**Robotic 3D scanning inspection cell: product brief**

**Who and why**
- Quality departments in foundries and machine shops check batches of castings by hand, a few per hour.
- They need a wheeled cart with a robot arm and an optical 3D scanner that measures part after part beside production.

**Performance**
- Parts up to 450 mm across and 20 kg, seen from every side but the underside.
- Next side of the part in view within 2 s.
- Measuring error up to 0.02 mm per view.
- Arm: 5 kg at its tool face, scanner included; 850 mm working radius; joints at 180°/s.

**Size and mass**
- Floor space 1.65 x 0.95 m, with everything hung on the cart. The arm's sweep and the operator's station may reach beyond it.
- Mass up to 320 kg.
- Parts loaded at 1.05 m or lower.

**Operator**
- Screen, keyboard and mouse at the cart, for standing users. Keyboard at 1.15 m or lower, with at least 300 mm of height adjustment.
- The keyboard surface stays put under 50 N and survives a 250 N lean. The station withstands a sideways wrench of 135 N m about its mounting.
- Whatever the cart is pushed by takes 500 N downward.
- Every stop button stops all motion.

**Must fit**
- Our control box: 475 x 268 x 423 mm, 15 kg, 48 V at 12.5 A, with its pendant.
- Workstation: 175 x 420 x 400 mm, 10 kg.
- Tool face ISO 9409-1-50-4-M6; monitor VESA 75.
- 230 V, 10 A socket; 1400 W.
- Shop-floor dust.

**Business**
- 50 cells a year.
- Factory cost €30,000; dedicated tooling €10,000 in all.
- We build the arm ourselves from bought motors, gears and bearings. A customer's technician must be able to exchange one joint.
- We are a small machine builder. Our deburring drum takes pieces up to 300 mm.

The designer's answer:

**What the brief loads**

Four cases size the cell: the arm stretched out level with the scanner on it, a 20 kg part on its support, a person leaning 250 N on the keyboard, and 500 N on the handle. Scanner and mount come to about 4.3 kg, so most of the 5 kg payload is spoken for.

**Decisions**

1. **The arm carries the scanner, and a turntable turns the part.**
   - The arm could hold the part before a fixed scanner, but 20 kg is four times its payload.
   - The arm could also walk round a fixed part. The cameras' axes cross 172 / tan 17° = 563 mm ahead, so seeing the far side of a 450 mm part means standing 225 + 563 = 788 mm beyond its centre. No 850 mm arm at the table's edge does that.

2. **The arm stands in the rear right corner, 779 mm from the turntable's axis.** The front stays free for loading. A 206 mm pedestal puts the shoulder axis 295 mm above the top, so less of the arm's length is spent on height when it looks down.

3. **Six coaxial joints in two sizes.**
   - The links are 425 and 392 mm. With 82 mm from the last wrist to the tool face, that gives 899 mm.
   - Each joint has a frameless 48 V motor, a 101:1 strain wave gear with crossed rollers in its high-torque version, and a hollow shaft. The hollow shaft keeps the cables inside.
   - Shoulder: arm and scanner ask an estimated 101 N m. The motor gives 1.7 x 101 x 0.7 = 120 N m steadily; the gear's mean limit is 140. A plain gear's 108 would be used up by the full 5 kg.
   - Wrist 1: the lever to the scanner's middle is √(95² + 212²) = 232 mm, so 4.3 kg asks 9.8 N m of a rated 14 (peak 28). A plain gear's 11 would leave too little for the wrist's own weight.
   - Speed: 180°/s is 317 rad/s at the motor. At 0.126 V s/rad that takes 40 of the 48 V.

4. **A pin brake on each motor shaft.** A spring lifts a pin between the teeth of a star when current fails. The large star slips at 2 N m, twice the 1 N m that the level arm puts on the shaft, so a sudden catch doesn't load the gear without limit.

5. **Joints plug together.** Each output spigot enters a socket in its neighbour, is clocked by a dowel and drawn home by radial screws under a rubber band. One joint can thus be exchanged. The scanner's two wire pairs run uncut through all six joints. Four spare turns under each cap take up the twist and give the slack for an exchange.

6. **The scanner is a closed unit, calibrated on the bench.** Cameras and projector sit on one 8 mm aluminium plate, and each camera is located by one round and one diamond pin. The covers touch no optics. Filter mats lie behind the vents and a soft foam ring closes the gap round each camera lens, since open slots and gaps would let shop dust in. A stem with a blind-mate plug lets the unit come off without opening it.

7. **A platter on a geared servo.** The platter is 520 mm across for 450 mm parts. Its surface lies 915 mm above the floor. A 0.64 N m servo and a 50:1 gearbox give about 28 N m after losses. A loaded platter of some 0.7 kg m² reaches 60°/s in well under 0.1 s.

8. **A welded steel cabinet under an aluminium top.** The top is 1300 x 850 x 20 mm and weighs 59 kg. In steel as thick it would weigh 171 kg and take a 250 kg cell to 362 kg. Control box and workstation stand inside, because beside the cart they would break the floor-space limit.

9. **A lifting swing arm for screen and keyboard.**
   - A fixed column is cheaper but gives no height adjustment. A plain swinging link would tilt the tray as it sinks, so the upper link is a parallelogram.
   - It lowers the tray from 1362 to 1014 mm. Fully raised, the gas spring gives 1100 N x 18 mm = 19.8 N m against 14.7 kg x 142 mm = 20.5 N m.
   - Friction linings hold the rest: 4 x 1150 N x 0.3 x 9 mm = 12.4 N m, plus about 3 from the pins. 50 N on the tray asks 50 x 0.225 = 11.2 N m, and the spring's error adds up to 1.1.
   - The price is the push that moves the tray: 15.4 / 0.225 = 68 N with the link level, and 15.4 / 0.142 = 108 N at either end of the travel.

10. **Mains behind a wall.** A deep folded plate closes the mains gear off from the doors; it is reached by a screwed rear hatch. Three stop buttons share one two-channel relay. The motors brake first, and after 0.5 s the arm's 48 V and the turntable's contactor drop.

**How it is made at 50 a year**

- *Joint housings and elbow:* sand cast A356, 150 of each housing size a year. Patterns cost far less than dies; whether they fit the tooling budget is for the foundry to quote. Only seats, bores, seams and holes are machined.
- *Scanner covers and joint caps:* printed PA12, painted. Moulds for these shapes would use up the tooling money.
- *Shafts, hubs, flanges and pedestal:* turned aluminium, so their features lie round one axis and cross holes are drilled in jigs.
- *Frame:* sawn S235 tube, square cut where it can be.
- *Shells, doors, tray and holders:* laser cut and bent sheet, with one bend radius per piece. Pieces over 300 mm don't fit the drum, so the cut edges of shells, doors, hatch, tray, tray ribs, monitor column and pendant holder are broken 0.3 mm by hand. A finger pulls the left door open by such an edge, and could be cut if it were left sharp. Floor, electrical plate and workstation holder are too long for the drum as well; the model still leaves their edges as cut, and they must be broken too.
- *Top and platter:* routed from tooling plate.
- *Bought:* motors, gears, bearings, servo, gearbox, cameras, projector, gas spring, castors, hinges, latch and electrical gear.

**Assembly and service**

1. Weld frame, floor and shells; coat; fit castors.
2. Fit the wired electrical plate, control box and workstation.
3. Bolt on the top with its turntable drive, then platter, pedestal and arm base.
4. Build each joint on the bench and couple them from the base joint outward. Thread the cables, set the arm on its base, close bands and caps.
5. Plug on the calibrated scanner.
6. Measure the lift's bent link and welded cheeks, pick shims to suit, then fit the monitor arm.
7. Hang the doors; test earth and stops.

**Check against the brief**

- Part 450 mm: met, platter 520. 20 kg: drive met; the platter's sag under an off-centre part is to be tested.
- Every side but the underside in view: to be tested on the largest part.
- Next side within 2 s: met, 90° at 60°/s takes 1.5 s plus short ramps.
- Error 0.02 mm: to be tested.
- Payload 5 kg: within the limits on paper for steady holding in the worst pose, but not yet shown. Wrist 1 has 8% left and the shoulder's motor 10%, on estimated weights that must be worked out part by part before release. At the scanner's distance 5 kg asks 5 x 9.81 x 0.232 = 11.4 N m of wrist 1. Wrist 3 and the tool flange, an estimated 1.5 kg about 0.1 m out, add 1.5, which makes 12.9 of its rated 14. The shoulder comes to 101 + 0.7 x 9.81 x 1.03 = 108 N m, under its gear's 140 and its motor's 120. Plain gears of the same size, rated 11 and 108, would miss it; the high-torque version has about 30% more. The shoulder's motor, at 108 of its 120 N m, is to be tested for heat, and wrist 1 in steady running.
- Radius 850 mm: met, 899. Joints at 180°/s: met by voltage without load; with the arm stretched out, to be tested.
- Floor space: met without the laser scanners, 1.48 x 0.85 m over handle and stored pendant. They may add 170 mm to the length and 100 mm to the width.
- Mass 320 kg: met, estimated at 250.
- Loading height: met, 915 mm.
- Keyboard: met, lowest 1014 mm, travel 348 mm.
- 50 N hold: not yet shown. On paper it is 15.4 against 12.3 N m, but the linings alone give 12.4, and the gas spring's force tolerance still has to go into the sum; lining wear is to be tested.
- 250 N lean: met at the middle of the front edge with the tray in line with the lift. The column sees 130 MPa, the lower link about 94, where mild steel yields at 235, and the lift's lower pins 336 in quenched and tempered steel, which yields above 650. With the tray turned 55° the lean twists the lift by 250 x 0.491 x sin 55° = 101 N m; the stresses from that are still to be calculated. A lean on a tray corner is to be tested.
- 135 N m wrench: met. The stop lug bears 135 / 0.0194 = 7.0 kN on 35 mm², 198 MPa in S355.
- Handle 500 N: met, 96 of mild steel's 235 MPa at mid-span.
- Stops: all three buttons act on arm and turntable; timing to be tested.
- Guarding the sweep: missed. Buttons come too late for someone in the way of a stretched arm at 3.14 x 1.03 = 3.2 m/s: safety laser scanners at two opposite corners of the cart must stop all motion while anyone is within the sweep. Their range follows from the stopping time and takes in the operator's station, so the operator has to start each run with the pendant, whose lead must reach that far, and wait outside the range. The stopping time, that range, and the laser scanners' mounts and wiring have to be worked out.
- Control box, workstation, tool face and VESA 75: met, drawn to the brief's sizes, with the pendant in a holder on the end wall.
- Supply: the 10 A socket is met, 1400 W is 6.1 A. The units' ratings add up to 1420 W before losses, so the real draw is to be tested. At the platter's 60°/s the servo turns at 50 x 1.05 = 52 rad/s and gives 0.64 x 52 = 33 of its 200 W; that makes 1253 W and leaves 147 for losses.
- Dust: to be tested. The joints have gaskets, bands and slide rings, and the scanner has 3 mm filter mats behind its vents and a foam ring round each camera lens. Gaps of 0.5 mm stay open round the projector's lens and the stem. The scanner's temperature with mats and foam is to be tested. The cabinet's fans have filters, but the gaps of 3 to 5 mm round its doors need seals, which aren't in the model yet.
- Joint exchange: met by the plug-in couplings, though the scanner's uncut wires must first be drawn out of that joint and every one beyond it.
- Cost: not costed, so neither the €30,000 nor the €10,000 for tooling is shown; both need a full costing before release. Castings from patterns, printed covers and only two joint sizes serve it. The price of the high-torque gears has to be worked out.

Known trade-off: each lift needs its shims picked. Still open: the joints' limits are in software only, and an overrun could tear the scanner's wires, so the control box's safety board must watch them.

Open points, not yet in the model that follows:
- These hold up its release: guarding the sweep, the part-by-part weights behind the payload, and the costing.
- Also open: seals round the cabinet's doors, broken edges on floor, electrical plate and workstation holder, the lift's stresses under a lean on the turned tray, and the watch on the joints' limits.

design.py (build123d, millimetres) builds the pieces and their assembly, and ends with product, the parts list, where each made piece names the folder of its shop programs. Its other words: bodies: what moves as one, the first standing still; joins: how the copies of a body hold; joints: a tree, each at 0 in the pose drawn; stops: copies that meet at the end of a range; loops: pins that close a linkage; couples: gears, screws, belts and cables; followers: pushed along until they touch; springs: their two ends; cables: drawn only; order: each copy with the way it comes from, and how far; show: about six seconds of the product at work; carries: the load of its use; yearly: how many are made in a year; spec: the ratings, loads, sizes and flows of such a product; drives: what moves each axis; tools: tool points with their payload. Part 1 of 6:

FILE: design.py
"""A cart with a six-joint arm, a blue-light scanner, a turntable and a monitor arm."""

import math
from collections import defaultdict
from functools import partial
from types import SimpleNamespace as Sizes

from build123d import *


# ---------------------------------------------------------------- sizes: the arm's joints
# A joint's frame: z along its axis toward the cap, x out of its side port.
CAP_SLANT = 25  # of the face between housing and cap
CAP_WALL = 2.5
CAP_SECTIONS = [(0, 1, 1, 0), (0.32, 0.99, 0.68, 0.01), (0.65, 0.94, 0.32, 0.03), (0.9, 0.86, 0.1, 0.06), (1, 0.73, 0, 0.08)]  # height, width, slant, set-back
CAP_SEAT = 2.5  # under a cap screw
GASKET, GASKET_GAP = 3, 2  # foam, squeezed by a third
JOINT_GAP = 1.8  # between neighbouring housings
SLIDE_RING = 1.5
BAND = 1.5
PILOT_PLAY = 0.04  # of a spigot in its socket
PRESS, DOWEL_PRESS = 0.03, 0.02
DOWEL, DOWEL_L, DOWEL_DEPTH, DOWEL_PLAY = 3, 10, 6, 0.02  # clocks a coupling
DIAMOND_LAND, DIAMOND_W = 0.25, 0.7  # of a diamond pin's head, in diameters: each of its two lands, and across its relief
BASE_PIN, ADAPTER_PIN, CAMERA_PIN, PIN_ROOM = (18, 6), (14, 6.5), (8, 3), 0.5  # locating pins: length and head; each is captive between the floors of its two holes
COUPLING_DRAW = 0.15  # a coupling's countersinks lie deeper than its threads, so that the screws draw the seam shut
LINK_DOWEL, LINK_SLOT = (4, 6), 5  # clocks a ferrule in its tube, in a slot that leaves the length to the tube's faced end
BOND = 0.05
BOARD = 1.6
BOARD_LIFT = 15  # above the end shield
STANDOFF_ANGLES = (60, 180, 300)
BRAKE_ANGLE, MOTOR_LEAD_ANGLE = 120, 240
PHASE_PITCH = 3  # of the three plated holes in the board that the motor's leads are soldered into
READER_ANGLES = (90, 270)  # optical, magnetic
STAR_T, STAR_TEETH, STAR_LIFT = 2, 6, 4.5  # brake star
PIN_D, PIN_HEAD, PIN_HEAD_T, PIN_NOSE, PIN_GUIDE, PIN_TOP, PIN_STROKE = 4, 8, 1.5, 3, 7.5, 13, 2  # brake pin
PIN_BUSH = (7, 8)  # hardened, DIN 179
CLUTCH_WASHER, CLUTCH_H, CLUTCH_TURNS, LINING = 1, 3, 3, 1  # shim, wave spring, and a keyed friction washer on each face of the star
WAVE_BITE = 0.15  # how far a wave spring's crests are drawn into what they press on
PRELOAD_H, BEARING_FLOAT = 1, 0.1  # wave washer on the rear bearing's sliding ring; play of the front one
CIRCLIPS = {15: (1, 14.3, 3.6, 2.2, 1.7), 22: (1.2, 21, 4.2, 2.8, 2)}  # DIN 471: thickness, groove, lug, back, plier holes
SNAP_RING = Sizes(t=1.2, wall=1.75, gap=3, groove_w=1.3, groove_depth=0.3)  # WR 15 and WR 25, which have no lugs
SHAFT_LAND, SHAFT_ROOM = 1, 0.5  # the rotor shaft ends so far beyond this ring's groove, and so far from the hub
SPRING_OD, SPRING_WIRE, SPRING_COILS, SPRING_FITTED, SPRING_FREE = 5, 0.3, 3, 2.5, 6  # 0.4 N with the pin up, 0.9 N with it down
SOLENOID_D, SOLENOID_H, SOLENOID_CORE, SOLENOID_POLE = 11, 15, 5, 4
DISC_TOP, DISC_T, DISC_SCREW_Z = 12, 0.5, 10.3  # code disc and its set screw, above the end shield
RING_Z = (12.5, 14.3)  # magnet ring, above the end shield
TUBE_FLANGE, TUBE_BUSH_L, TUBE_BUSH_T = 2, 2.5, 0.5  # the cable tube stops under its hub, and runs in a bush in the board
SEAL_W, SEAL_BOSS, SEAL_PRESS = 4, 2, 0.2  # the seal sits against a shoulder in the reducer's cover
LEAST_BEND, MOST_BEND = 3.2, 5  # a cable's bend radius, in diameters
BUS_WIRE, SCANNER_PAIR, ROW = 2, 1.6, 1.3  # the three wires of the bus and the scanner's two twisted pairs lie loosely in two rows
SPARE_TURNS, HARNESS_CLIP = 4, 8  # under each cap the pairs lie in open turns, which take up the joint's twist, and are then clipped to the housing
CODE_LINES = 80  # for each mm of the track's radius, so that both discs have the pitch of the one reader
O_RING, O_GROOVE = 1.5, (1.2, 2)  # round the front bearing; depth and width of its groove
TOOL_BUS_Y, TOOL_LEAD_Y = -11, 14  # sockets on the tool board
BEARINGS = {6802: (15, 24, 5), 6803: (17, 26, 5), 6805: (25, 37, 7)}  # each with two contact seals, 2RS

LARGE = Sizes(
    name="Large", od=116, out=65.2, port=70.65, rim=33, cap=68,  # outside: output seam, port seam, cap's seam and top
    neck=113, play=0.1, socket=102, socket_depth=11, throat=86, band=11, screw_z=6, band_bore=111.4, radial=(4, 12, 8), key=(DOWEL, DOWEL_L, DOWEL_DEPTH),  # coupling; screws as (thread, length, count)
    mouth=110.4, seat=-45, cavity=108, floor=0, window=30, window_z=10,  # bores of the housing
    gear=25, gear_od=110, gear_flange=8, gear_body=90, gear_depth=22, gear_pcd=102, gear_screws=(4, 16, 12), output=76, spline=63, wave=8.5, gear_grams=(760, 480, 110),
    hub_t=4, hub_plate=6, hub_od=108, hub_pcd=57, hub_screws=(4, 12, 12),
    stator=85, stack=16, motor_l=27, gap_d=63, rotor_bore=51, bare_rim=2.2, torque=1.7, motor_grams=(202, 186, 141),
    front=6805, rear=6805, drive_d=30, flat=13.5, seal_d=35, seal_od=42, spacer_od=33, shaft_bore=18, tube_od=17, tube_id=13, journal=15,  # rotor shaft and cable tube
    shield_t=4, shield_od=90, shield_id=83, roof=7.5, shield_pcd=99, shield_screws=(4, 12, 4), lead_hole=6.5, preload_t=0.3,
    star_seat=22, key_flat=10, clutch_od=30, clutch_t=0.8, clutch_free=4.5, clutch_force=260,  # dry on bronze, the star slips at 2 N m
    star_r=30, disc_r=22, post_r=38, post=20, board_d=98, drop=49.5, spare_r=8,  # drop: where the cable goes down to the port
    link_od=86, flare=17, ferrule_bore=72, rated=120, peak=150, amps=13.5, peak_amps=17, phase=2, phase_hole=1.7, tube_socket=-19, port_socket=31)  # wires, and where the bus plugs in
SMALL = Sizes(
    name="Small", od=77, out=48, port=46.65, rim=23.5, cap=53,
    neck=74, play=PILOT_PLAY, socket=66, socket_depth=7.5, throat=52, band=8, screw_z=4.2, band_bore=72.4, radial=(3, 10, 6), key=LARGE.key,
    mouth=70.4, seat=-32, cavity=70, floor=3, window=22, window_z=7,
    gear=14, gear_od=70, gear_flange=6, gear_body=54, gear_depth=15, gear_pcd=64, gear_screws=(3, 12, 8), output=45, spline=36.4, wave=6.5, gear_grams=(230, 130, 30),
    hub_t=3, hub_plate=4, hub_od=69.5, hub_pcd=34, hub_screws=(3, 8, 8),
    stator=50, stack=14, motor_l=22, gap_d=35, rotor_bore=26, bare_rim=1.6, torque=0.42, motor_grams=(69, 43, 49),
    front=6802, rear=6803, drive_d=18, flat=8, seal_d=22, seal_od=28, spacer_od=20.5, shaft_bore=11.5, tube_od=10.5, tube_id=8.4, journal=10,
    shield_t=3, shield_od=55, shield_id=49, roof=8, shield_pcd=62.5, shield_screws=(3, 10, 3), lead_hole=5, preload_t=0.25,
    star_seat=15, key_flat=6.8, clutch_od=21, clutch_t=0.4, clutch_free=4.3, clutch_force=61,  # slips at 0.33 N m
    star_r=17.5, disc_r=15, post_r=22, post=12, board_d=64, drop=31, spare_r=5.5,
    link_od=75, flare=3, ferrule_bore=60, rated=14, peak=28, amps=4.4, peak_amps=4.4, phase=1.3, phase_hole=1.1, tube_socket=-13.6, port_socket=17)
GEAR_RATIO = 101
for j in (LARGE, SMALL):
    j.end = JOINT_GAP - j.out  # the housing's end face
    j.face = j.hub_t - j.out  # the gear's output face
    j.shaft_end = j.face + SHAFT_ROOM
    j.snap_z = j.shaft_end + SHAFT_LAND
    j.front_z = j.snap_z + SNAP_RING.groove_w  # the front bearing's lower face
    j.gear_end = j.seat + j.gear_depth
    j.seal_z = j.gear_end + SEAL_BOSS - SEAL_W
    j.wave_top = j.seal_z - 2
    j.wave_z = j.wave_top - j.wave
    j.stack_z = j.floor - j.stack
    j.top = j.roof + BEARINGS[j.rear][2] + PRELOAD_H + 1.5  # of the end shield
    j.clutch_z = j.top + STAR_LIFT - LINING - CLUTCH_H - CLUTCH_WASHER  # the shaft's shoulder
    j.clip_z = j.top + STAR_LIFT + STAR_T + LINING
    j.o_ring_z = j.front_z + BEARINGS[j.front][2] / 2
    j.track_r = j.disc_r - 2
    j.pin_r = j.star_r + 2
    j.coil_r = (j.stator / 2 - j.bare_rim + j.gap_d / 2 + 1.3) / 2
    j.board_z = j.top + BOARD_LIFT
    j.post_top = j.board_z + BOARD + j.post
    j.over = j.post_top + 3.2  # where the cables cross the board
    j.tube_top = j.board_z + BOARD + 1.5
    j.spigot = j.socket_depth - 0.5
    j.tube_seat = j.tube_od + 0.5
    j.shield_flat = j.shield_od / 2 + 0.5

# ---------------------------------------------------------------- sizes: the arm's links and its pose
BASE_D, BASE_FLANGE, BASE_H, BASE_PCD, BASE_NOTCH, BASE_NOTCH_W, BASE_DOWEL_R = 149, 12, 24, 132, 5, 16, 60
BASE_CABLE_ANGLE, BASE_CABLE_Z, BASE_CABLE_HOLE, BASE_FLOOR, ARM_CABLE = -11, 6.5, 9, 2, 8
BASE_CONNECTOR, BASE_CONNECTOR_R, BASE_OPENING, BASE_SLACK = (14, 18, 9), 31, 44, 90  # spare lead hangs in the pedestal
SADDLE_X, SADDLE_W, SADDLE_T, SADDLE_PITCH, SADDLE_SQUEEZE = 47, 8, 1, 19, 1  # clamps the arm's cable, in its sleeve, into the upper half of its hole
SADDLE_POCKET, SLEEVE_END = (38, 53, 27), 41  # in the base's underside: from, to, width
UPPER_ARM, FOREARM, ELBOW_OFFSET = 425, 392.25, 121.35  # for the rated working radius of 850
LINK_WALL, FERRULE_LAP, SEAT_WALL, GLUE_GAP = 3, 20, 2.5, 0.1  # a tube's ends are faced, and bored to this wall
ELBOW_SEAM, ELBOW_PORT, ELBOW_WAIST, ELBOW_DOME, ELBOW_WALL = ELBOW_OFFSET - LARGE.out, 68, 30, -41, 4.5
WRIST_CLOCK = 108  # wrist 1 stands turned about the forearm, with its cap downward
FLANGE_H, FLANGE_BODY = 34.3, 75
FLANGE_D, FLANGE_BOSS, FLANGE_PCD, FLANGE_RECESS, FLANGE_PIN = 63, 6.5, 50, 31.5, 6  # ISO 9409-1-50-4-M6
FLANGE_LEDGE, FLANGE_SOCKET_Z, FLANGE_SOCKET_ANGLE = -15, -20, 90
TOOL_BOARD_D, TOOL_BOARD_PCD = 46, 37
POSE = {"base": 109.5, "shoulder": 33.5, "elbow": 46.5, "wrist 1": -112, "wrist 2": -155, "wrist 3": -16}
JOINT_SPEED = 180
VIEWS = [(11, -21, -6, 10, 0, 12), (37, -40, 3, 46, -4, 7), (10, -33, 23, -60, 131, 34), (0, 0, 0, 0, 0, 0)]  # three scans of the workpiece, and back

# ---------------------------------------------------------------- sizes: the scanner (x across, y to the rear, z = 0 at half height)
SCANNER_RISE = 130  # above the tool flange
SCANNER_W, SCANNER_H, SCANNER_FRONT, SCANNER_REAR = 440, 120, -52, 188
BEZEL_FRONT, BEZEL_BACK, BEZEL_BOSS, BEZEL_CHAMFER = -49, -39, (64, 84), 2
WINDOW_X, WINDOW_H = (42, 204), 56
HOOD_W, HOOD_CREST, COVER_WALL = 124, 158, 2.5
HOOD_RECESS = (96, -8, 66, 12)  # width, front, rear, depth
HOOD_TAB = (60, 22, 1.5)  # width, length and height of the step on its nose
BUTTON_Y, BUTTON_D = 143, 16
WING_ROOT, WING_TIP = (137, 102), (124, 84)  # rear face and height
CHASSIS_Z, CHASSIS_T, CHASSIS_REAR, CHASSIS_PILOT = -38, 8, 182, 38
CHASSIS_TOP = CHASSIS_Z + CHASSIS_T
CAMERA_X, CAMERA_TOE, CAMERA, CAMERA_L, LENS_D, LENS_L = 172, 17, 29, 44, 32, 38
CAMERA_BLOCK_W = 26
PROJECTOR, PROJECTOR_Y, PROJECTOR_LENS, PROJECTOR_Z = (60, 110, 64), -20, 40, 8
MASK_T, MASK_X, MASK_TOP, MASK_FOOT = 2, (36, 212), 37.5, 22
VENT_X, FILTER_MAT, LENS_FOAM = 135, (106, 60, 3), (48, 6)  # a mat behind the vents of each wing cover; a ring round each camera lens: diameter and thickness
STEM = Sizes(neck=70, socket=62, socket_depth=11, spigot=10.5, throat=48, band=11, screw_z=6, radial=(4, 10, 4), key=(4, 16, 8))  # the scanner's stem plugs into the adapter
ADAPTER_H, ADAPTER_GRIP, ADAPTER_BORE = 30, 12, 20
STEM_BORE, STEM_PCD = 34, 52
STEM_TOP = SCANNER_RISE + CHASSIS_Z
STEM_CABLE_Z = STEM_TOP - 13
PLUG_BORE, PLUG_DEPTH, PLUG_FLANGE, PLUG_PCD, PLUG_SCREWS = 16, 9, (33, 3), 26, (0, 135, 225)  # each half of the connector fits its three screws one way only
STEM_WEB, PLUG_SEAM, PLUG_NOSE = (56, 62), 42, 5  # the plug hangs in a web of the stem; the spigot enters 10.5 from home, the dowel 7.5, and only then the plug
UPLINK, UPLINK_PLACE, UPLINK_PITCH, UPLINK_EAR = (38, 20, 48), (120, -2), 48, 2  # joins both cameras and the board to the one data pair
SCANNER_CABLE_HOLE, CAMERA_DOWEL_X, CAMERA_DOWEL_Y = 16, 8, (43, 70)
SCANNER_BOARD, SCANNER_BOARD_Y, SCANNER_BOARD_HOLES, SCANNER_BOARD_LIFT = (80, 56), 146, (70, 46), 10

# ---------------------------------------------------------------- sizes: the cabinet
TOP_L, TOP_W, TOP_T, TOP_R, TOP_Z = 1300, 850, 20, 60, 900
TOP_CHAMFER, TOP_BREAK = 1, 0.5  # of its upper edge, and of the lower one, under which fingers reach
BODY_L, BODY_W, BODY_R, BODY_LOW, SKIN = 1280, 830, 60, 88, 1.5
OPEN_CORNER = 2 * SKIN + 0.5  # a flange of a door, the tray or the pendant's holder ends so far from the outside of the next
EDGE_BREAK = 0.3
BODY_TOP = TOP_Z - TOP_T
BODY_MID = (BODY_LOW + BODY_TOP) / 2
SEAM_Y = 335  # between front and rear shell
TUBE, TUBE_WALL, TUBE_INNER_R, RAIL_W, END_RAIL_W = 40, 2, 2, 60, 80  # the frame
END_RAIL_WALL, POST_WALL = 3, 4  # for the handle's bolts, and for the threads of hinges and catches
RAIL_L, RAIL_Y, POST_Y = BODY_L - 2 * BODY_R, BODY_W / 2 - SKIN - RAIL_W / 2, BODY_W / 2 - SKIN - TUBE / 2
CROSS_L, END_RAIL_X = 2 * RAIL_Y - RAIL_W, BODY_L / 2 - SKIN - END_RAIL_W / 2
POST_L = BODY_TOP - BODY_LOW - 2 * TUBE
ACCESS = 15  # through which a screw reaches the far wall of a tube
UPPER_CROSS_X, LOWER_CROSS_X, TOP_SCREW_X = (-400, -130, 410), 150, (-410, -190, 190, 460)
FLOOR_T = 2
CLINCH_HOLE, CLINCH_SHANK, CLINCH_D, CLINCH_H = 6.4, 1.9, 8.7, 2.5  # self-clinching nuts M5
FLOOR_Z = BODY_LOW + TUBE + FLOOR_T
OPENING_W, OPENING_H = 968, 688
POST_X = OPENING_W / 2 + TUBE / 2
HINGE_GAP, HINGE_L, HINGE_D, HINGE_OUT, HINGE_Z = 5, 70, 9, 5, 227
HINGE_X, HINGE_PIN = (OPENING_W - HINGE_GAP) / 2, (5, 22)
HINGE_POST_Y, HINGE_DOOR_Y, HINGE_SCREWS = HINGE_OUT + SKIN + TUBE / 2, 17, (9, 27)  # screws: behind the pin, and from the middle
DOOR_GAP, DOOR_DEEP = 3, 20
DOOR_W, DOOR_H = OPENING_W / 2 - HINGE_GAP - DOOR_GAP / 2, OPENING_H - 2 * DOOR_GAP
DOOR_X, DOOR_SWING = (DOOR_GAP + DOOR_W) / 2, 184.8
CENTRE_POST_Y = DOOR_DEEP + TUBE / 2 - BODY_W / 2
LATCH_X, LATCH_W, LATCH_H, LATCH_T, LATCH_PIVOT, LATCH_BARREL = 62, 36, 124, 6, 42, 22
CATCH_X, CATCH_PITCH = 11, 32
TONGUE, TONGUE_Z, FINGER_NOTCH = 15, (30, 130), (90, 14)  # on the left door's edge: the right door traps its tongue, and above this a finger pulls it
DOOR_STUD, DOOR_STUD_D = (290, 12), 5  # earth stud in the hinge edge: below the middle, behind the face
HATCH_STUD, HATCH_LOOP_Z = (138, 129), 250  # earth stud, from the hatch's middle; its wire hangs in a loop, so that the hatch can be set aside
EARTH_POINTS = {"frame": (-20, 280), "left door": (-475, -315), "right door": (475, -315)}  # in the floor
TOP_EARTH, LUG_L, LUG_T, TOOTHED_WASHER = (-20, 300), 16, 0.8, (5.3, 10, 0.6)
CASTOR_X, CASTOR_Y, CASTOR_H, CASTOR_PLATE, CASTOR_PITCH, CASTOR_BLOCK, CASTOR_TURNS = (-590, 530), 358, 68, 73, 54, 70, (90, 90, 270, 90)
CASTOR_RACE, CASTOR_TRAIL, WHEEL_D, WHEEL_W = 42, 19, 40, 22
HANDLE_D, HANDLE_WALL, HANDLE_R, HANDLE_Y, HANDLE_Z, HANDLE_OUT, HANDLE_SINK = 22, 2, 33, 222, 918, 112, 20
BRACKET_W, BRACKET_OUT = 32, 66
STOP_Y, STOP_Z = 262, 790
OPERATOR_Y, RESET_Z = -300, 720  # second stop button and reset button, on the end wall by the keyboard
ARM_ENTRY, GLAND = (246, 760), (32, 1.5)  # y and z of the split gland, whose hole passes the cables' plugs, and its thread
PENDANT_CABLE, GLAND_WAYS = 6, (5, -6)  # the arm's cable and the pendant's lead lie so far to the rear of its middle
FAN_PLACES, FAN_CUT, FAN_PITCH = ((200, 720), (380, 260)), 125, 136  # x and z in the rear wall; the upper fan blows out, the lower one in
INLET_PLACE, INLET_CUT, INLET_PITCH = (-330, 190), (27.5, 47.5), 40  # IEC 60320 C14
PLATE_X, PLATE_W, PLATE_H, PLATE_DEEP, PLATE_EAR, PLATE_T = -252, 410, 680, 173, 24, 1.5  # the electrical plate walls the mains gear off from the doors
PLATE_Z = FLOOR_Z + 1 + PLATE_H / 2
DUCT, DUCT_Z, DUCT_DEEP = (40, 66), -226, 143  # window for the cables in its right side
HATCH_CUT, HATCH_LAP = (350, 400), 25  # in the rear wall, behind the mains gear
DIN_RAIL_Z, DIN_RAIL_L = (85, -85), 400  # EN 60715, 35 x 7.5
DEVICES = {  # rail, place along it, width, height, depth
    "Circuit breaker": (0, 150, 36, 85, 70), "Mains terminals": (0, 92, 62, 56, 45), "Power supply": (0, 28, 40, 125, 113), "Low-voltage terminals": (0, -35, 62, 56, 45),
    "Safety relay": (0, -110, 45, 99, 110), "Contactor": (1, 140, 45, 77, 85), "Turntable drive": (1, 30, 50, 150, 125), "Network switch": (1, -110, 30, 110, 80)}
BOX, BOX_PLACE, BOX_FEET, BOX_LIFT = (475, 268, 423), (150, 40), (340, 300), 45  # the arm's control box
PC, PC_PLACE, PC_HOLDER, HOLDER_TAB, HOLDER_PITCH = (175, 420, 400), (-350, -130), (180, 426, 80), 40, 160  # workstation
STRAP_W, STRAP_T, STRAP_SLOT = 25, 1.5, (6, 9)
PENDANT, PENDANT_PLACE, HOLDER, HOLDER_BACK = (50, 350, 260), (-60, 540), (58, 356, 50), 160  # outside, on the right end wall: y and z

# ---------------------------------------------------------------- sizes: pedestal, turntable and monitor arm
PEDESTAL_PLACE, PEDESTAL_D, PEDESTAL_H, PEDESTAL_BORE = (505, 284), 150, 206, 100
PEDESTAL_FLANGE, PEDESTAL_FLANGE_T, PEDESTAL_PCD = 200, 12, 180
PEDESTAL_FLAT_W, PEDESTAL_TURN, PEDESTAL_FLAT_Z = 80, 225, (PEDESTAL_FLANGE_T + 2, PEDESTAL_H - 25)  # between two of the flange's bolts
GROMMET_D = 32  # passes a video plug
TABLE_PLACE, PLATTER_D, PLATTER_T, PLATTER_GAP, PLATTER_PCD, PLATTER_PILOT, PLATTER_RECESS = (-262, 150), 520, 10, 5, 96, 36, 4
TABLE_HOLE, TABLE_HUB_D, HOME_R = 124, 120, 100
MOUNT_D, MOUNT_T, MOUNT_PCD = 170, 16, 150
GEARBOX_D, GEARBOX_FLANGE, GEARBOX_PCD, GEARBOX_OUT, GEARBOX_END, GEARBOX_RATIO = 90, 118, 109, -2, -100, 50
SERVO, SERVO_L, SERVO_PCD = 60, 98, 70
WORKPIECE_PLACE = (-283, 130)
FOOT_PLACE, FOOT_D, FOOT_T, FOOT_H, FOOT_PCD = (486, -272), 105, 12, 88, 80
KNUCKLE_D, KNUCKLE_H, KNUCKLE_FLAT, PIVOT_D, BUSH_D, BUSH_FLANGE, BUSH_T, BUSH_L = 46, 84, 17, 25, 28, 33, 1.5, 20
POST_H, PIVOT_CAP, CAP_BOSS, CAP_GAP = 54, (42, 7), 8, 0.5  # the cap's boss goes down into the bush, and stops short of the pin
SWINGS = {"monitor swing": (-20, 45), "monitor elbow": (-10, 60), "monitor head": (-15, 60)}  # at any height, tray and screen stay out of the scanner's way
PIVOT_HEAD, PIVOT_KEY_R = (29, 4), 9.5  # the pin's head, and the dowel that keeps the cap from turning
PIVOT_SCREW, PIVOT_DISC, PIVOT_DISCS = (8, 10, 6, 11, 13, 5.5, 4.58, 2.6), (16, 8.2, 0.9, 1.06), 5  # ISO 7379 on DIN 2093 A, as fitted: 750 N
STOP_R, STOP_W, STOP_H, STOP_ARC, STOP_PLAY = 19.4, 4.4, 8, 25, 0.2  # a lug on the post runs in a slot of the knuckle
LINK_W, LINK_H, LINK_T = 30, 50, 2
LOWER_REACH, LOWER_RISE, LOWER_TURN = 382, 124, 4
UPPER_REACH, UPPER_RISE, UPPER_TURN = 206, 174, -110.5  # the upper link is a parallelogram, drawn fully raised
LIFT_X, LIFT_Z, LIFT_PIN = 32, (17, 67), 10  # its pivots, on each knuckle
CHEEK_T, CHEEK_GAP, CHEEK_R, CHEEK_LOBE = 10, 11, 11, 9.5
CHANNEL_T, CHANNEL_R, UPPER_START, STAY_START = 3, 2.5, 18, 6  # where the webs begin; the upper link's ears are free to give under their clamp
UPPER_W, UPPER_WEB, UPPER_SKIRT, STAY_W, STAY_WEB = 48, 16, 30, 39.5, 15  # web and skirt: from the line of the pivots
LIFT_BUSH_D, LIFT_BUSH_FLANGE, LIFT_LINING = 14, 24, 1  # the stay's edges meet these flanges at both ends of the lift
LIFT_SHIM = (14.1, 20, 1)  # DIN 988, under each of these flanges; picked from 0.3 to 1.7 to suit the bent link and the welded cheeks
LIFT_SCREW, LIFT_DISC, LIFT_DISCS = (10, 60, 8, 13, 16, 7, 6.25, 2.8), (20, 10.2, 1.1, 1.3), 3  # ISO 7379 on DIN 2093 A, so many to each side, as fitted: 1150 N
LIFT_SLEEVE = (10.2, 18, 5.5)  # reaches 1.3 past the screw's shoulder, which the nut has left to take up
STAY_BUSH, E_CLIP, E_CLIP_PLAY = (12, 9, 18, 1), (8, 16, 1, 6.5), 0.3  # in the cheeks; DIN 6799: groove, outside, thickness, gap
STAY_PIN = 9.98  # 10 f7, as its ISO 3547 bushes ask
GAS_SCREW = (8, 50, 6, 11, 13, 5.5, 4.58, 2.6)  # ISO 7379, the gas spring's upper pin
WASHERS, LOCK_NUTS = {6: (6.4, 12, 1.6), 8: (8.4, 16, 1.6)}, {6: (10, 5.2, 9.4, 7), 8: (13, 6.8, 12.2, 9.2)}  # ISO 7089 and ISO 7040
GAS = Sizes(length=204, stroke=50, force=1100, rod=10, tube=22, body=103, pin=8, eye=16, t=10, end=24)  # carries 14.7 kg to within 1.1 N m over the whole lift
GAS_FOOT, GAS_REACH = (5, -25), 183  # its pins: from the upper pivot, and along the link
TRAY_TURN, TRAY_W, TRAY_D, TRAY_LIP, HEAD_Y, HEAD_Z = -25, 712, 276, 24, 215, -6  # tray's frame: the middle of its rear edge
TRAY_GRIP, TRAY_GRIP_R, TRAY_GRIP_DROP = (195, 24, 28), 4, 6
COLUMN_W, COLUMN_T, COLUMN_R, COLUMN_Y, COLUMN_LEAN, COLUMN_KNEE, COLUMN_TOP, COLUMN_TOE = 100, 6, 8, 12, 30, 250, 430, -270
RIB_Y, RIB_T, RIB_H = (-25, -170), 4, (24, 10)  # under the tray; height in the middle and at the ends
CLIP_SIDE, CLIP_L, MONITOR_CABLE = 5, 16, 5  # the monitor's two cables, beside the links
HEAD_BAR, HEAD_COLLAR = 30, 10
MONITOR, MONITOR_Z, VESA = (565, 45, 337), 365, 75
TILT_DEEP, TILT_SCREWS, TILT_RANGE = 26, (36, 44), (-5, 15)  # tilt head between column and screen
KEYBOARD, KEYBOARD_PLACE, MOUSE_PLACE = (490, 190, 16), (-62, -140), (292, -150)


# ================================================================ sketches and holes
UP, DOWN = (Align.CENTER, Align.CENTER, Align.MIN), (Align.CENTER, Align.CENTER, Align.MAX)
X, Y, Z = Vector(1, 0, 0), Vector(0, 1, 0), Vector(0, 0, 1)
PITCH = {2: 0.4, 3: 0.5, 4: 0.7, 5: 0.8, 6: 1, 8: 1.25, 10: 1.5}
FINE_M8 = 1  # pitch of M8 sensors and connectors
CLEAR = {3: 3.4, 4: 4.5, 5: 5.5, 6: 6.6, 8: 9, 10: 11}


def polar(r, angle, z=0):
    return Vector(r * math.cos(math.radians(angle)), r * math.sin(math.radians(angle)), z)


def circle_of(d, count, z=0, start=None):
    """Points on a pitch circle; the first lies half a pitch from x."""
    return [polar(d / 2, (180 / count if start is None else start) + 360 * k / count, z) for k in range(count)]


def grid(dx, dy, z=0):
    return [Vector(a * dx / 2, b * dy / 2, z) for a in (-1, 1) for b in (-1, 1)]


def xyz(v):
    return [round(c, 4) for c in v]


def point(frame, *at):
    return (frame * Pos(*at)).position


def way(frame, along):
    return point(frame, along) - frame.position


def outline(points, plane=Plane.XY):
    """A closed sketch; a third number rounds that corner."""
    if sum(a[0] * b[1] - b[0] * a[1] for a, b in zip(points, points[1:] + points[:1])) < 0:
        points = points[::-1]
    with BuildSketch(plane) as sketch:
        Polygon(*[p[:2] for p in points], align=None)
        for x, y, r in (p for p in points if len(p) > 2):
            fillet(sketch.vertices().sort_by_distance((x, y, 0))[0], r)
    return sketch.sketch


def chamfered(profile):
    """A turned profile (radius, z); a third number chamfers that corner."""
    points = []
    for before, here, after in zip(profile[-1:] + profile, profile, profile[1:] + profile[:1]):
        if len(here) == 2:
            points.append(here)
            continue
        for other in (before, after):
            share = here[2] / math.dist(here[:2], other[:2])
            points.append((here[0] + (other[0] - here[0]) * share, here[1] + (other[1] - here[1]) * share))
    return points


def half_section(profile):
    return outline(chamfered(profile), Plane.XZ)


def ring(bore, od, low, high):
    return half_section([(bore / 2, low), (od / 2, low), (od / 2, high), (bore / 2, high)])


def bent(line, t, r, plane=Plane.XY):
    """The section of sheet of thickness t, bent along this middle line with the inner radius r."""
    line = [Vector(*p) for p in line]
    legs = [(b - a).normalized() for a, b in zip(line, line[1:])]
    sides = []
    for side in (1, -1):
        sides.append([])
        for p, a, b in zip(line, legs[:1] + legs, legs + legs[-1:]):
            q, turn = p + Z.cross(a + b) * (side * t / 2 / (1 + a.dot(b))), a.cross(b).Z
            sides[-1].append((q.X, q.Y) if abs(turn) < 1e-6 else (q.X, q.Y, r if turn * side > 0 else r + t))
    return outline(sides[0] + sides[1][::-1], plane)


def hole(at, along, d, depth, blind=False, **more):
    """more: sink (countersink's diameter), well (counterbore's diameter and depth), reamed."""
    return Sizes(**{"at": Vector(at), "along": Vector(along), "d": d, "depth": depth, "blind": blind, "tap": 0, "pitch": 0, "sink": 0, "well": None, "reamed": False, **more})


def tapped(at, along, m, depth, blind=True, pitch=0):
    pitch = pitch or PITCH[m]
    return hole(at, along, m - pitch, depth + 3 * pitch * blind, blind, tap=m, tap_depth=depth, pitch=pitch)


def dowel_hole(at, along, d, depth):
    """Reamed under size, so that the dowel is tight."""
    return hole(at, along, d - DOWEL_PRESS, depth, True, reamed=True)


def pressed_depth(pin):
    """Of a locating pin: the length of its shank."""
    length, head = pin
    return length - head


def drill(holes):
    """Cuts the holes from the part that is being built."""
    cutters = []
    for h in holes:
        r = h.d / 2
        if h.tap:
            mouth = [(h.tap / 2, -1), (h.tap / 2, h.tap_depth)] + [(r, h.tap_depth)] * h.blind
        elif h.sink:
            mouth = [(h.sink / 2, -1), (h.sink / 2, 0), (r, h.sink / 2 - r)]
        elif h.well:
            mouth = [(h.well[0] / 2, -1), (h.well[0] / 2, h.well[1]), (r, h.well[1])]
        else:
            mouth = [(r, -1)]
        foot = [(r, h.depth), (0, h.depth + 0.6 * r)] if h.blind else [(0, h.depth)] if h.tap else [(r, h.depth), (0, h.depth)]
        section = Face(Wire.make_polygon([(a, 0, b) for a, b in [(0, -1)] + mouth + foot]))
        cutters.append(Plane(h.at, z_dir=h.along) * Solid.revolve(section, 360, Axis.Z))
    add(cutters, mode=Mode.SUBTRACT)


def break_edges(sheet, t, size):
    """Chamfers the sheet that is being built along both sides of its cut faces, which are those no wider than it is thick. Size 0 leaves it as cut."""
    if size:
        cut = [edge for face in sheet.faces() if 2 * face.area < t * sum(edge.length for edge in face.edges()) for edge in face.edges()]
        chamfer([edge for edge in cut if cut.count(edge) == 1], size)


def threads(holes):
    return [{"male": False, "d": h.tap, "pitch": h.pitch, "from": xyz(h.at), "to": xyz(h.at + h.along * h.tap_depth)} for h in holes if h.tap]


# ================================================================ standard parts
SCREWS = {"Cap screw": "ISO4762", "Countersunk screw": "ISO10642", "Button screw": "ISO7380"}


def make_screw(kind, m, length):
    r, tip = m / 2, min(0.12 * m, 0.6)
    if kind == "Cap screw":
        head = {3: 5.5, 4: 7, 5: 8.5, 6: 10, 8: 13, 10: 16}[m] / 2
        crown, top, key = [(r, 0), (head, 0), (head, m, 0.09 * m)], m, {3: 2.5, 4: 3, 5: 4, 6: 5, 8: 6, 10: 8}[m]
    elif kind == "Countersunk screw":
        crown, top, key = [(r, -0.62 * m), (1.12 * m, 0)], 0, {3: 2, 4: 2.5, 6: 4, 8: 5}[m]
    else:
        crown, top, key = [(r, 0), (0.95 * m, 0), (0.95 * m, 0.08 * m), (0.85 * m, 0.24 * m), (0.65 * m, 0.43 * m), (0.42 * m, 0.55 * m)], 0.55 * m, {3: 2, 4: 2.5, 5: 3}[m]
    with BuildPart() as screw:
        revolve(half_section([(0, -length), (r, -length, tip), *crown, (0, top)]), Axis.Z)
        with BuildSketch(Plane.XY.offset(top)):
            RegularPolygon(key / 2, 6, major_radius=False)
        extrude(amount=-(0.55 if kind == "Cap screw" else 0.36) * m, mode=Mode.SUBTRACT)
    return screw.part


def make_tapping_screw(d, length):
    with BuildPart() as screw:
        revolve(half_section([(0, -length), (0.1 * d, -length), (d / 2, 0.8 * d - length), (d / 2, 0), (0.95 * d, 0), (0.95 * d, 0.48 * d), (0.62 * d, 0.83 * d), (0, 0.83 * d)]), Axis.Z)
        with BuildSketch(Plane.XY.offset(0.83 * d)):
            Rectangle(d, 0.2 * d)
            Rectangle(0.2 * d, d)
        extrude(amount=-0.45 * d, mode=Mode.SUBTRACT)
    return screw.part


def make_shoulder_screw(d, length, m, thread, head, high, neck, neck_l):
    """The shoulder's end lies on z = 0."""
    relief = length - 2
    with BuildPart() as screw:
        revolve(half_section([(0, -thread), (m / 2, -thread, 0.6 * PITCH[m]), (m / 2, -neck_l), (neck / 2, -neck_l), (neck / 2, 0), (d / 2, 0, 0.03 * d), (d / 2, relief), (0.47 * d, relief), (0.47 * d, length),
                              (head / 2, length), (head / 2, length + high, 0.04 * head), (0, length + high)]), Axis.Z)
        with BuildSketch(Plane.XY.offset(length + high)):
            RegularPolygon(d / 4, 6, major_radius=False)
        extrude(amount=-0.6 * high, mode=Mode.SUBTRACT)
    return screw.part


def make_disc_spring(od, bore, t, high):
    """As fitted: pressed down to this height."""
    with BuildPart() as disc:
        revolve(half_section([(od / 2, 0), (od / 2, t), (bore / 2, high), (bore / 2, high - t)]), Axis.Z)
    return disc.part


def make_set_screw(m, length):
    with BuildPart() as screw:
        revolve(half_section([(0, -length), (m / 2, -length, 0.12 * m), (m / 2, 0), (0, 0)]), Axis.Z)
        with BuildSketch():
            RegularPolygon(0.225 * m, 6, major_radius=False)
        extrude(amount=-0.58 * m, mode=Mode.SUBTRACT)
    return screw.part


def make_collar(bore, od, length):
    """A washer, shim, spacer or plain bush."""
    with BuildPart() as collar:
        revolve(ring(bore, od, 0, length), Axis.Z)
    return collar.part


def make_flanged_bush(bore, od, length, flange, t):
    """Its flange lies on z = 0, and its body goes down."""
    with BuildPart() as bush:
        revolve(half_section([(bore / 2 + 0.03, t - length), ((od + PRESS) / 2, t - length, 0.2), ((od + PRESS) / 2, 0), (flange / 2, 0), (flange / 2, t), (bore / 2 + 0.03, t)]), Axis.Z)
    return bush.part


def make_wave_spring(bore, od, t, high, turns=1):
    """Turns of three waves, crest on crest."""
    pitch = (high + WAVE_BITE) / turns
    wave = (pitch - t) / 2
    with BuildPart() as spring:
        for k in range(turns):
            rims = [Edge.make_spline([polar(d / 2, angle, k * pitch + wave + 0.99 * wave * math.cos(math.radians(3 * angle + 180 * k))) for angle in range(0, 360, 10)], periodic=True) for d in (bore, od)]
            extrude(Face.make_surface_from_curves(*rims), amount=t, dir=Z)
    return spring.part


def make_dowel(d, length):
    with BuildPart() as dowel:
        Cylinder(d / 2, length, align=UP)
        chamfer(dowel.edges().filter_by(GeomType.CIRCLE), 0.1 * d)
    return dowel.part


def make_diamond_pin(d, length, head):
    """The second of two locating pins: a shank that is pressed in, and a head that slips. The head is relieved along x, toward the first pin, and bears with two lands only."""
    r, lead_in, land = (d - DOWEL_PLAY) / 2, 0.1 * d, DIAMOND_LAND * d / 2
    with BuildPart() as pin:
        revolve(half_section([(0, 0), (d / 2, 0, lead_in), (d / 2, length - head), (r, length - head), (r, length, lead_in), (0, length)]), Axis.Z)
        with BuildSketch(Plane.XY.offset(length)):
            Polygon((DIAMOND_W * d / 2, 0), (d, 0), (d, d), (land, d), (land, math.sqrt(r ** 2 - land ** 2)), align=None)
            mirror(about=Plane.XZ)
            mirror(about=Plane.YZ)
        extrude(amount=-head, mode=Mode.SUBTRACT)
    return pin.part


def make_bearing_ring(number, outer):
    bore, od, width = BEARINGS[number]
    race = bore + 0.32 * (od - bore)
    with BuildPart() as bearing:
        if outer:
            revolve(half_section([(race / 2 + 0.25, 0), (od / 2, 0, 0.3), (od / 2, width, 0.3), (race / 2 + 0.25, width)]), Axis.Z)
            revolve(ring(race - 0.4, race + 1, width / 2 - 0.4, width / 2 + 0.4), Axis.Z)
            for low in (0.2, width - 0.7):
                revolve(ring(race + 0.06, race + 1, low, low + 0.5), Axis.Z)  # the seals' lips
        else:
            revolve(ring(bore, race, 0, width), Axis.Z)
            revolve(ring(race - 0.46, od, width / 2 - 0.43, width / 2 + 0.43), Axis.Z, mode=Mode.SUBTRACT)
    return bearing.part


def make_standoff(length):
    with BuildPart() as standoff:
        with BuildSketch():
            RegularPolygon(5.5 / 2, 6, major_radius=False)
        extrude(amount=length)
        Cylinder(1.5, 6, align=DOWN)
        with Locations((0, 0, length)):
            Hole(1.5, 6)
    return standoff.part


def make_sleeve(bore, od, length, rim):
    with BuildPart() as sleeve:
        revolve(half_section([(bore / 2, -length), (od / 2, -length), (od / 2, 0), (od / 2 + rim, 0), (od / 2 + rim, 2 * rim, rim / 2), (bore / 2, 2 * rim)]), Axis.Z)
    return sleeve.part


def make_clinch_nut(shank=CLINCH_SHANK, high=CLINCH_H):
    r = (CLINCH_HOLE + PRESS) / 2
    with BuildPart() as nut:
        revolve(half_section([(2.5, -shank), (r, -shank), (r, 0), (CLINCH_D / 2, 0), (CLINCH_D / 2, high, 0.3), (2.5, high)]), Axis.Z)
    return nut.part


def make_stud():
    with BuildPart() as stud:
        revolve(half_section([(0, 0), (DOOR_STUD_D / 2, 0), (DOOR_STUD_D / 2, 10, 0.6), (0, 10)]), Axis.Z)
    return stud.part


def make_nut(m, across, high):
    with BuildPart() as nut:
        with BuildSketch():
            RegularPolygon(across / 2, 6, major_radius=False)
            Circle(m / 2, mode=Mode.SUBTRACT)
        extrude(amount=high)
    return nut.part


def make_lock_nut(m):
    across, high, collar, top = LOCK_NUTS[m]
    with BuildPart() as nut:
        add(make_nut(m, across, high))
        revolve(half_section([(m / 2, high), (collar / 2, high), (collar / 2, top, 0.11 * m), (m / 2, top)]), Axis.Z)
    return nut.part


def make_o_ring(bore):
    with BuildPart() as seal:
        Torus((bore + O_RING) / 2, O_RING / 2)
    return seal.part


def make_e_clip():
    groove, od, t, gap = E_CLIP
    with BuildPart() as clip:
        with BuildSketch():
            Circle(od / 2)
            Circle(groove / 2, mode=Mode.SUBTRACT)
            Rectangle(od, gap, align=(Align.MIN, Align.CENTER), mode=Mode.SUBTRACT)
        extrude(amount=t)
    return clip.part


def make_gland():
    r = GLAND[0] / 2
    with BuildPart() as gland:
        revolve(outline([(0, -7), (r, -7), (r, 0), (r + 1.5, 0), (r + 1.5, 26, 5), (0, 26)], Plane.XZ), Axis.Z)
        for low, high in ((1, 5), (8, 10)):
            add(Pos(0, 0, low) * make_nut(GLAND[0], 36, high))
        drill([hole((x, 0, 26), -Z, d, 33) for x, d in zip(GLAND_WAYS, (ARM_CABLE, PENDANT_CABLE))])
    return gland.part


def make_circlip(d):
    t, groove, lug, back, eye = CIRCLIPS[d]
    with BuildPart() as clip:
        with BuildSketch():
            with Locations((0, 0.2 * back)):
                Circle(groove / 2 + 0.8 * back)
            Rectangle(3 * lug, groove / 2 + lug, align=(Align.CENTER, Align.MAX))
            Circle(groove / 2 + lug, mode=Mode.INTERSECT)
            Circle(groove / 2, mode=Mode.SUBTRACT)
            Rectangle(0.9 * lug, d, align=(Align.CENTER, Align.MAX), mode=Mode.SUBTRACT)
            with Locations(*[(side * lug, 0.6 - (groove + lug) / 2) for side in (-1, 1)]):
                Circle(eye / 2, mode=Mode.SUBTRACT)
        extrude(amount=t)
    return clip.part


def make_snap_ring(d):
    """As it sits in the groove of a shaft of this diameter."""
    r = d / 2 - SNAP_RING.groove_depth
    with BuildPart() as clip:
        with BuildSketch():
            Circle(r + SNAP_RING.wall)
            Circle(r, mode=Mode.SUBTRACT)
            Rectangle(d, SNAP_RING.gap, align=(Align.MIN, Align.CENTER), mode=Mode.SUBTRACT)
        extrude(amount=SNAP_RING.t)
    return clip.part


# ================================================================ the joints, in two sizes
# A coupling's frame lies in the seam, with z into the socket. Radial screws under a rubber band hold the spigot, and a dowel clocks it.
def port_frame(j):
    return Location(Plane((j.port, 0, 0), x_dir=Z, z_dir=-X))


def output_frame(j):
    return Pos(0, 0, -j.out) * Rot(180, 0, 0)


def radial_seats(j, frame, deeper=0):
    return [(point(frame, p), -way(frame, Vector(p.X, p.Y).normalized())) for p in circle_of(j.neck, j.radial[2], j.screw_z + deeper)]


def dowel_spot(j, z):
    return polar((j.socket + j.throat) / 4, 360 / j.radial[2], z)


def socket_screw_holes(j, frame):
    m = j.radial[0]
    return [hole(at, along, CLEAR[m], (j.neck - j.socket) / 2 + 1, sink=2.24 * m + 0.4) for at, along in radial_seats(j, frame, COUPLING_DRAW)]


def socket_dowel_hole(j, frame):
    return [dowel_hole(point(frame, dowel_spot(j, j.socket_depth)), way(frame, Z), j.key[0], j.key[2] + 0.5)]  # reamed as deep as the dowel goes


def spigot_holes(j, frame):
    screws = [tapped(at + along * (j.neck - j.socket) / 2, along, j.radial[0], (j.socket - j.throat) / 2 + 0.5, False) for at, along in radial_seats(j, frame)]
    d, length, depth = j.key
    return screws + [hole(point(frame, dowel_spot(j, j.spigot)), -way(frame, Z), d + DOWEL_PLAY, length - depth + 0.5, True, reamed=True)]


def socket_section(j, frame):
    """The bore of a socket with its lead-in, to be revolved about the coupling's axis."""
    r = j.socket / 2
    return frame * half_section([(0, -1), (r + 0.5, -1), (r + 0.5, 0), (r, 0.5), (r, j.socket_depth), (0, j.socket_depth)])


def rim_plane(j, lift=0):
    return Plane(Pos(0, 0, j.rim) * Rot(0, -CAP_SLANT, 0)).offset(lift)


def housing_bores(j):
    """Diameter and floor of each bore: from the output end, and from the cap's end."""
    return ([(j.mouth, j.seat), (j.gear_body, j.gear_end + 0.5), (j.stator - j.bare_rim, j.stack_z)], [(j.cavity, j.floor), (j.stator + BOND, j.stack_z)])


def gear_screw_holes(j):
    m, length, count = j.gear_screws
    return [tapped(p, Z, m, length - j.gear_flange + 1.5) for p in circle_of(j.gear_pcd, count, j.seat)]


def shield_screw_holes(j):
    m, length, count = j.shield_screws
    return [tapped(p, -Z, m, length - j.shield_t + 1.5) for p in circle_of(j.shield_pcd, count, j.floor)]


def port_pocket(j):
    """The hollow of the port, cast round the barrel, and the window for the cables."""
    with BuildPart() as pocket:
        with BuildSketch(Plane.YZ.offset(j.port)):
            Circle(j.throat / 2)
        extrude(amount=-0.6 * j.port)
        Cylinder(j.od / 2, 2 * j.od, mode=Mode.SUBTRACT)
        fillet(pocket.edges().filter_by(lambda e: e.geom_type not in (GeomType.LINE, GeomType.CIRCLE)), 2)
        with BuildSketch(Plane.YZ.offset(j.port)):
            with Locations((0, j.window_z)):
                Circle(j.window / 2)
        extrude(amount=j.shield_flat - j.port)
    return pocket.part


def make_housing(j):
    (mouth, seat), (body, depth), (waist, stack_z) = housing_bores(j)[0]
    (cavity, floor), (stator, _) = housing_bores(j)[1]
    with BuildPart() as part:
        with Locations((0, 0, j.end)):
            Cylinder(j.od / 2, j.out + j.cap, align=UP)
        with BuildSketch(Plane.YZ):
            Circle(j.neck / 2)
        extrude(amount=j.port)
        split(bisect_by=rim_plane(j), keep=Keep.BOTTOM)
        revolve(half_section([(0, j.end), (mouth / 2 + 0.5, j.end), (mouth / 2, j.end + 0.5), (mouth / 2, seat), (body / 2, seat, 0.5), (body / 2, depth), (waist / 2, depth), (waist / 2, stack_z),
                              (stator / 2, stack_z), (stator / 2, floor, 0.5), (cavity / 2, floor), (cavity / 2, j.cap), (0, j.cap)]), Axis.Z, mode=Mode.SUBTRACT)
        revolve(socket_section(j, port_frame(j)), Axis.X, mode=Mode.SUBTRACT)
        add(port_pocket(j), mode=Mode.SUBTRACT)
        drill(gear_screw_holes(j) + shield_screw_holes(j) + socket_screw_holes(j, port_frame(j)) + socket_dowel_hole(j, port_frame(j)))
    return part.part


def cap_sections(j, wall):
    low = j.rim + GASKET_GAP / math.cos(math.radians(CAP_SLANT))
    sections = []
    for height, width, slant, back in CAP_SECTIONS:
        z = low + height * (j.cap - low - wall) - (0.3 if wall and not height else 0)
        r, tilt = width * j.od / 2 - wall, slant * CAP_SLANT
        with BuildSketch(Plane(Pos(-back * j.od / 2, 0, z) * Rot(0, -tilt, 0))) as section:
            Ellipse(r / math.cos(math.radians(tilt)) + 0.01, r)
        sections.append(section.sketch)
    return sections


def post_spots(j, z):
    return [polar(j.post_r, angle, z) for angle in STANDOFF_ANGLES]

def make_cap(j):
    with BuildPart() as room:
        loft(cap_sections(j, CAP_WALL))
        with Locations(*post_spots(j, j.post_top)):
            Cylinder(5, j.cap, align=UP, mode=Mode.SUBTRACT)  # bosses that bear on the standoffs
    with BuildPart() as part:
        loft(cap_sections(j, 0))
        add(room.part, mode=Mode.SUBTRACT)
        with Locations(*post_spots(j, j.cap + 1)):
            CounterBoreHole(CLEAR[3] / 2, 3.3, j.cap + 1 - j.post_top - CAP_SEAT, j.cap + 2 - j.post_top)
    return part.part


def gasket_axes(j):
    return [(d / 2 / math.cos(math.radians(CAP_SLANT)), d / 2) for d in (j.od, j.cavity)]


def make_gasket(j):
    with BuildPart() as part:
        with BuildSketch():
            Ellipse(*gasket_axes(j)[0])
            Ellipse(*gasket_axes(j)[1], mode=Mode.SUBTRACT)
        extrude(amount=GASKET)
    return part.part


def make_band(j):
    with BuildPart() as part:
        revolve(ring(j.band_bore, j.neck + 2 * BAND, 0, j.band), Axis.Z)  # its bore is stretched over the neck
    return part.part


def make_slide_ring(j):
    with BuildPart() as part:
        revolve(ring(j.hub_od + 0.3, j.od, 0, SLIDE_RING), Axis.Z)
    return part.part


def make_gear_ring(j):
    """Circular spline and outer race of the crossed roller bearing, with the cover that holds the seal."""
    flange, step, seal, boss = j.seat - j.gear_flange, j.seat - 0.7, j.seal_od / 2, j.gear_end + SEAL_BOSS
    with BuildPart() as part:
        revolve(half_section([(j.output / 2 + 0.3, j.face + 1), (j.gear_body / 2, j.face + 1, 0.5), (j.gear_body / 2, flange), (j.gear_od / 2, flange, 0.3), (j.gear_od / 2, j.seat, 0.3), (j.gear_body / 2 - 0.01, j.seat),
                              (j.gear_body / 2 - 0.01, j.gear_end, 0.8), (seal + 2, j.gear_end), (seal + 2, boss), (seal, boss, 0.5), (seal, j.seal_z), (seal - 1.5, j.seal_z), (seal - 1.5, j.seal_z - 1),
                              (j.spline / 2 + 0.3, j.seal_z - 1), (j.spline / 2 + 0.3, step), (j.output / 2 + 0.3, step)]), Axis.Z)
        with Locations((0, 0, j.seat)):
            with Locations(*circle_of(j.gear_pcd, j.gear_screws[2])):
                Hole(CLEAR[j.gear_screws[0]] / 2, j.gear_flange)
    return part.part


def output_holes(j):
    m, length, count = j.hub_screws
    return [tapped(p, Z, m, length - j.hub_plate + 1.5) for p in circle_of(j.hub_pcd, count, j.face)]


def make_gear_output(j):
    """Inner race with the flexspline."""
    seat, shoulder = BEARINGS[j.front][1], j.front_z + BEARINGS[j.front][2] + BEARING_FLOAT
    with BuildPart() as part:
        revolve(half_section([(seat / 2, j.face, 0.4), (j.output / 2, j.face, 0.5), (j.output / 2, j.seat - 1), (j.spline / 2, j.seat - 1), (j.spline / 2, j.wave_top), (j.spline / 2 - 0.5, j.wave_top),
                              (j.spline / 2 - 0.5, j.seat - 1), (seat / 2 - 1.5, j.seat - 1), (seat / 2 - 1.5, shoulder), (seat / 2, shoulder)]), Axis.Z)
        revolve(ring(seat - 1, seat + 2 * O_GROOVE[0], j.o_ring_z - O_GROOVE[1] / 2, j.o_ring_z + O_GROOVE[1] / 2), Axis.Z, mode=Mode.SUBTRACT)
        drill(output_holes(j))
    return part.part


def make_wave_generator(j):
    with BuildPart() as part:
        with BuildSketch(Plane.XY.offset(j.wave_top)):
            Circle(j.drive_d / 2)
            with Locations((j.flat + 0.03, 0)):
                Rectangle(j.drive_d, j.drive_d, align=(Align.MIN, Align.CENTER), mode=Mode.SUBTRACT)
        bore = extrude(amount=-j.wave, mode=Mode.PRIVATE)
        with Locations((0, 0, j.wave_top)):
            Cylinder(j.spline / 2 - 0.7, j.wave, align=DOWN)
        add(bore, mode=Mode.SUBTRACT)
    return part.part


def make_shaft_seal(j):
    r, lip = (j.seal_od + SEAL_PRESS) / 2, j.seal_d / 2
    with BuildPart() as part:
        revolve(half_section([(r, 0, 0.3), (r, SEAL_W), (lip + 1, SEAL_W), (lip, 1.6), (lip, 1), (lip + 0.9, 1), (lip + 1.6, SEAL_W - 1), (r - 1, SEAL_W - 1), (r - 1, 0)]), Axis.Z)
    return part.part


def spacer_profile(j):
    """Holds the wave generator against the shaft's shoulder; its foot bears on the front bearing's inner ring only."""
    bore, od, width = BEARINGS[j.front]
    foot, low = (bore + 0.3 * (od - bore)) / 2, j.front_z + width
    return [(bore / 2 + 0.05, low, 0.3), (foot, low), (j.spacer_od / 2, low + 2), (j.spacer_od / 2, j.wave_z, 0.3), (bore / 2 + 0.05, j.wave_z, 0.3)]


def make_gear_spacer(j):
    with BuildPart() as part:
        revolve(half_section(spacer_profile(j)), Axis.Z)
    return part.part


def make_stator_stack(j):
    with BuildPart() as part:
        revolve(ring(j.gap_d, j.stator, 0, j.stack), Axis.Z)
        with Locations((0, 0, j.stack / 2)):
            with PolarLocations(j.gap_d / 2, 18):
                Box(2.4, 1.2, j.stack, mode=Mode.SUBTRACT)  # slot mouths
    return part.part


def make_windings(j):
    tall, outer, inner = (j.motor_l - j.stack) / 2, j.stator / 2 - j.bare_rim, j.gap_d / 2 + 1.3
    with BuildPart() as part:
        for root, tip in ((0, -tall), (j.stack, j.stack + tall)):
            revolve(half_section([(inner, root), (outer, root), (outer, tip, 0.3 * tall), (inner, tip, 0.3 * tall)]), Axis.Z)
    return part.part


def make_rotor(j):
    outer = j.gap_d / 2 - 0.6
    with BuildPart() as part:
        revolve(ring(j.rotor_bore, 2 * outer, -2, j.stack + 2), Axis.Z)
        with Locations((0, 0, j.stack / 2)):
            with PolarLocations(outer, 20):
                Box(outer - j.rotor_bore / 2, 0.5, j.stack + 4, mode=Mode.SUBTRACT)  # between the magnets
    return part.part


def shaft_profile(j):
    """Front journal, wave generator, seal, rotor, collar, rear journal, and the seat of brake star and code disc."""
    front, (rear, _, rear_w) = BEARINGS[j.front][0], BEARINGS[j.rear]
    seats = [(front + 0.01, j.shaft_end, 0.4), (j.drive_d - 0.02, j.wave_z + 0.5, 0.3), (j.seal_d, j.wave_top, 0.5), (j.rotor_bore - 0.03, j.stack_z - 2, 0.5), (j.rotor_bore + 3, j.floor + 2, 0)]
    backs = [(j.rotor_bore + 3, j.floor + 4, 0.3), (rear + 2.5, j.roof, 0), (rear + 0.01, j.roof + rear_w + 0.5, 0), (rear - 0.2, j.clutch_z, 0), (j.star_seat - 0.04, j.top + DISC_TOP, 0.3)]
    corner = lambda d, z, c: (d / 2, z, c) if c else (d / 2, z)
    profile = [(j.shaft_bore / 2, j.shaft_end, 0.3), corner(*seats[0])]
    for below, seat in zip(seats, seats[1:]):
        profile += [(below[0] / 2, seat[1]), corner(*seat)]
    for seat, above in zip(backs, backs[1:]):
        lead_in = 0.5 if seat[0] - above[0] < 1 else 0
        profile += [corner(seat[0], seat[1] - lead_in, seat[2]), (above[0] / 2, seat[1])]
    return profile + [corner(*backs[-1]), (j.shaft_bore / 2, j.top + DISC_TOP, 0.3)]


def circlip_groove(j):
    """Diameter, and both walls; DIN 471."""
    t, groove = CIRCLIPS[j.star_seat][:2]
    return groove, j.clip_z - 0.1, j.clip_z + t
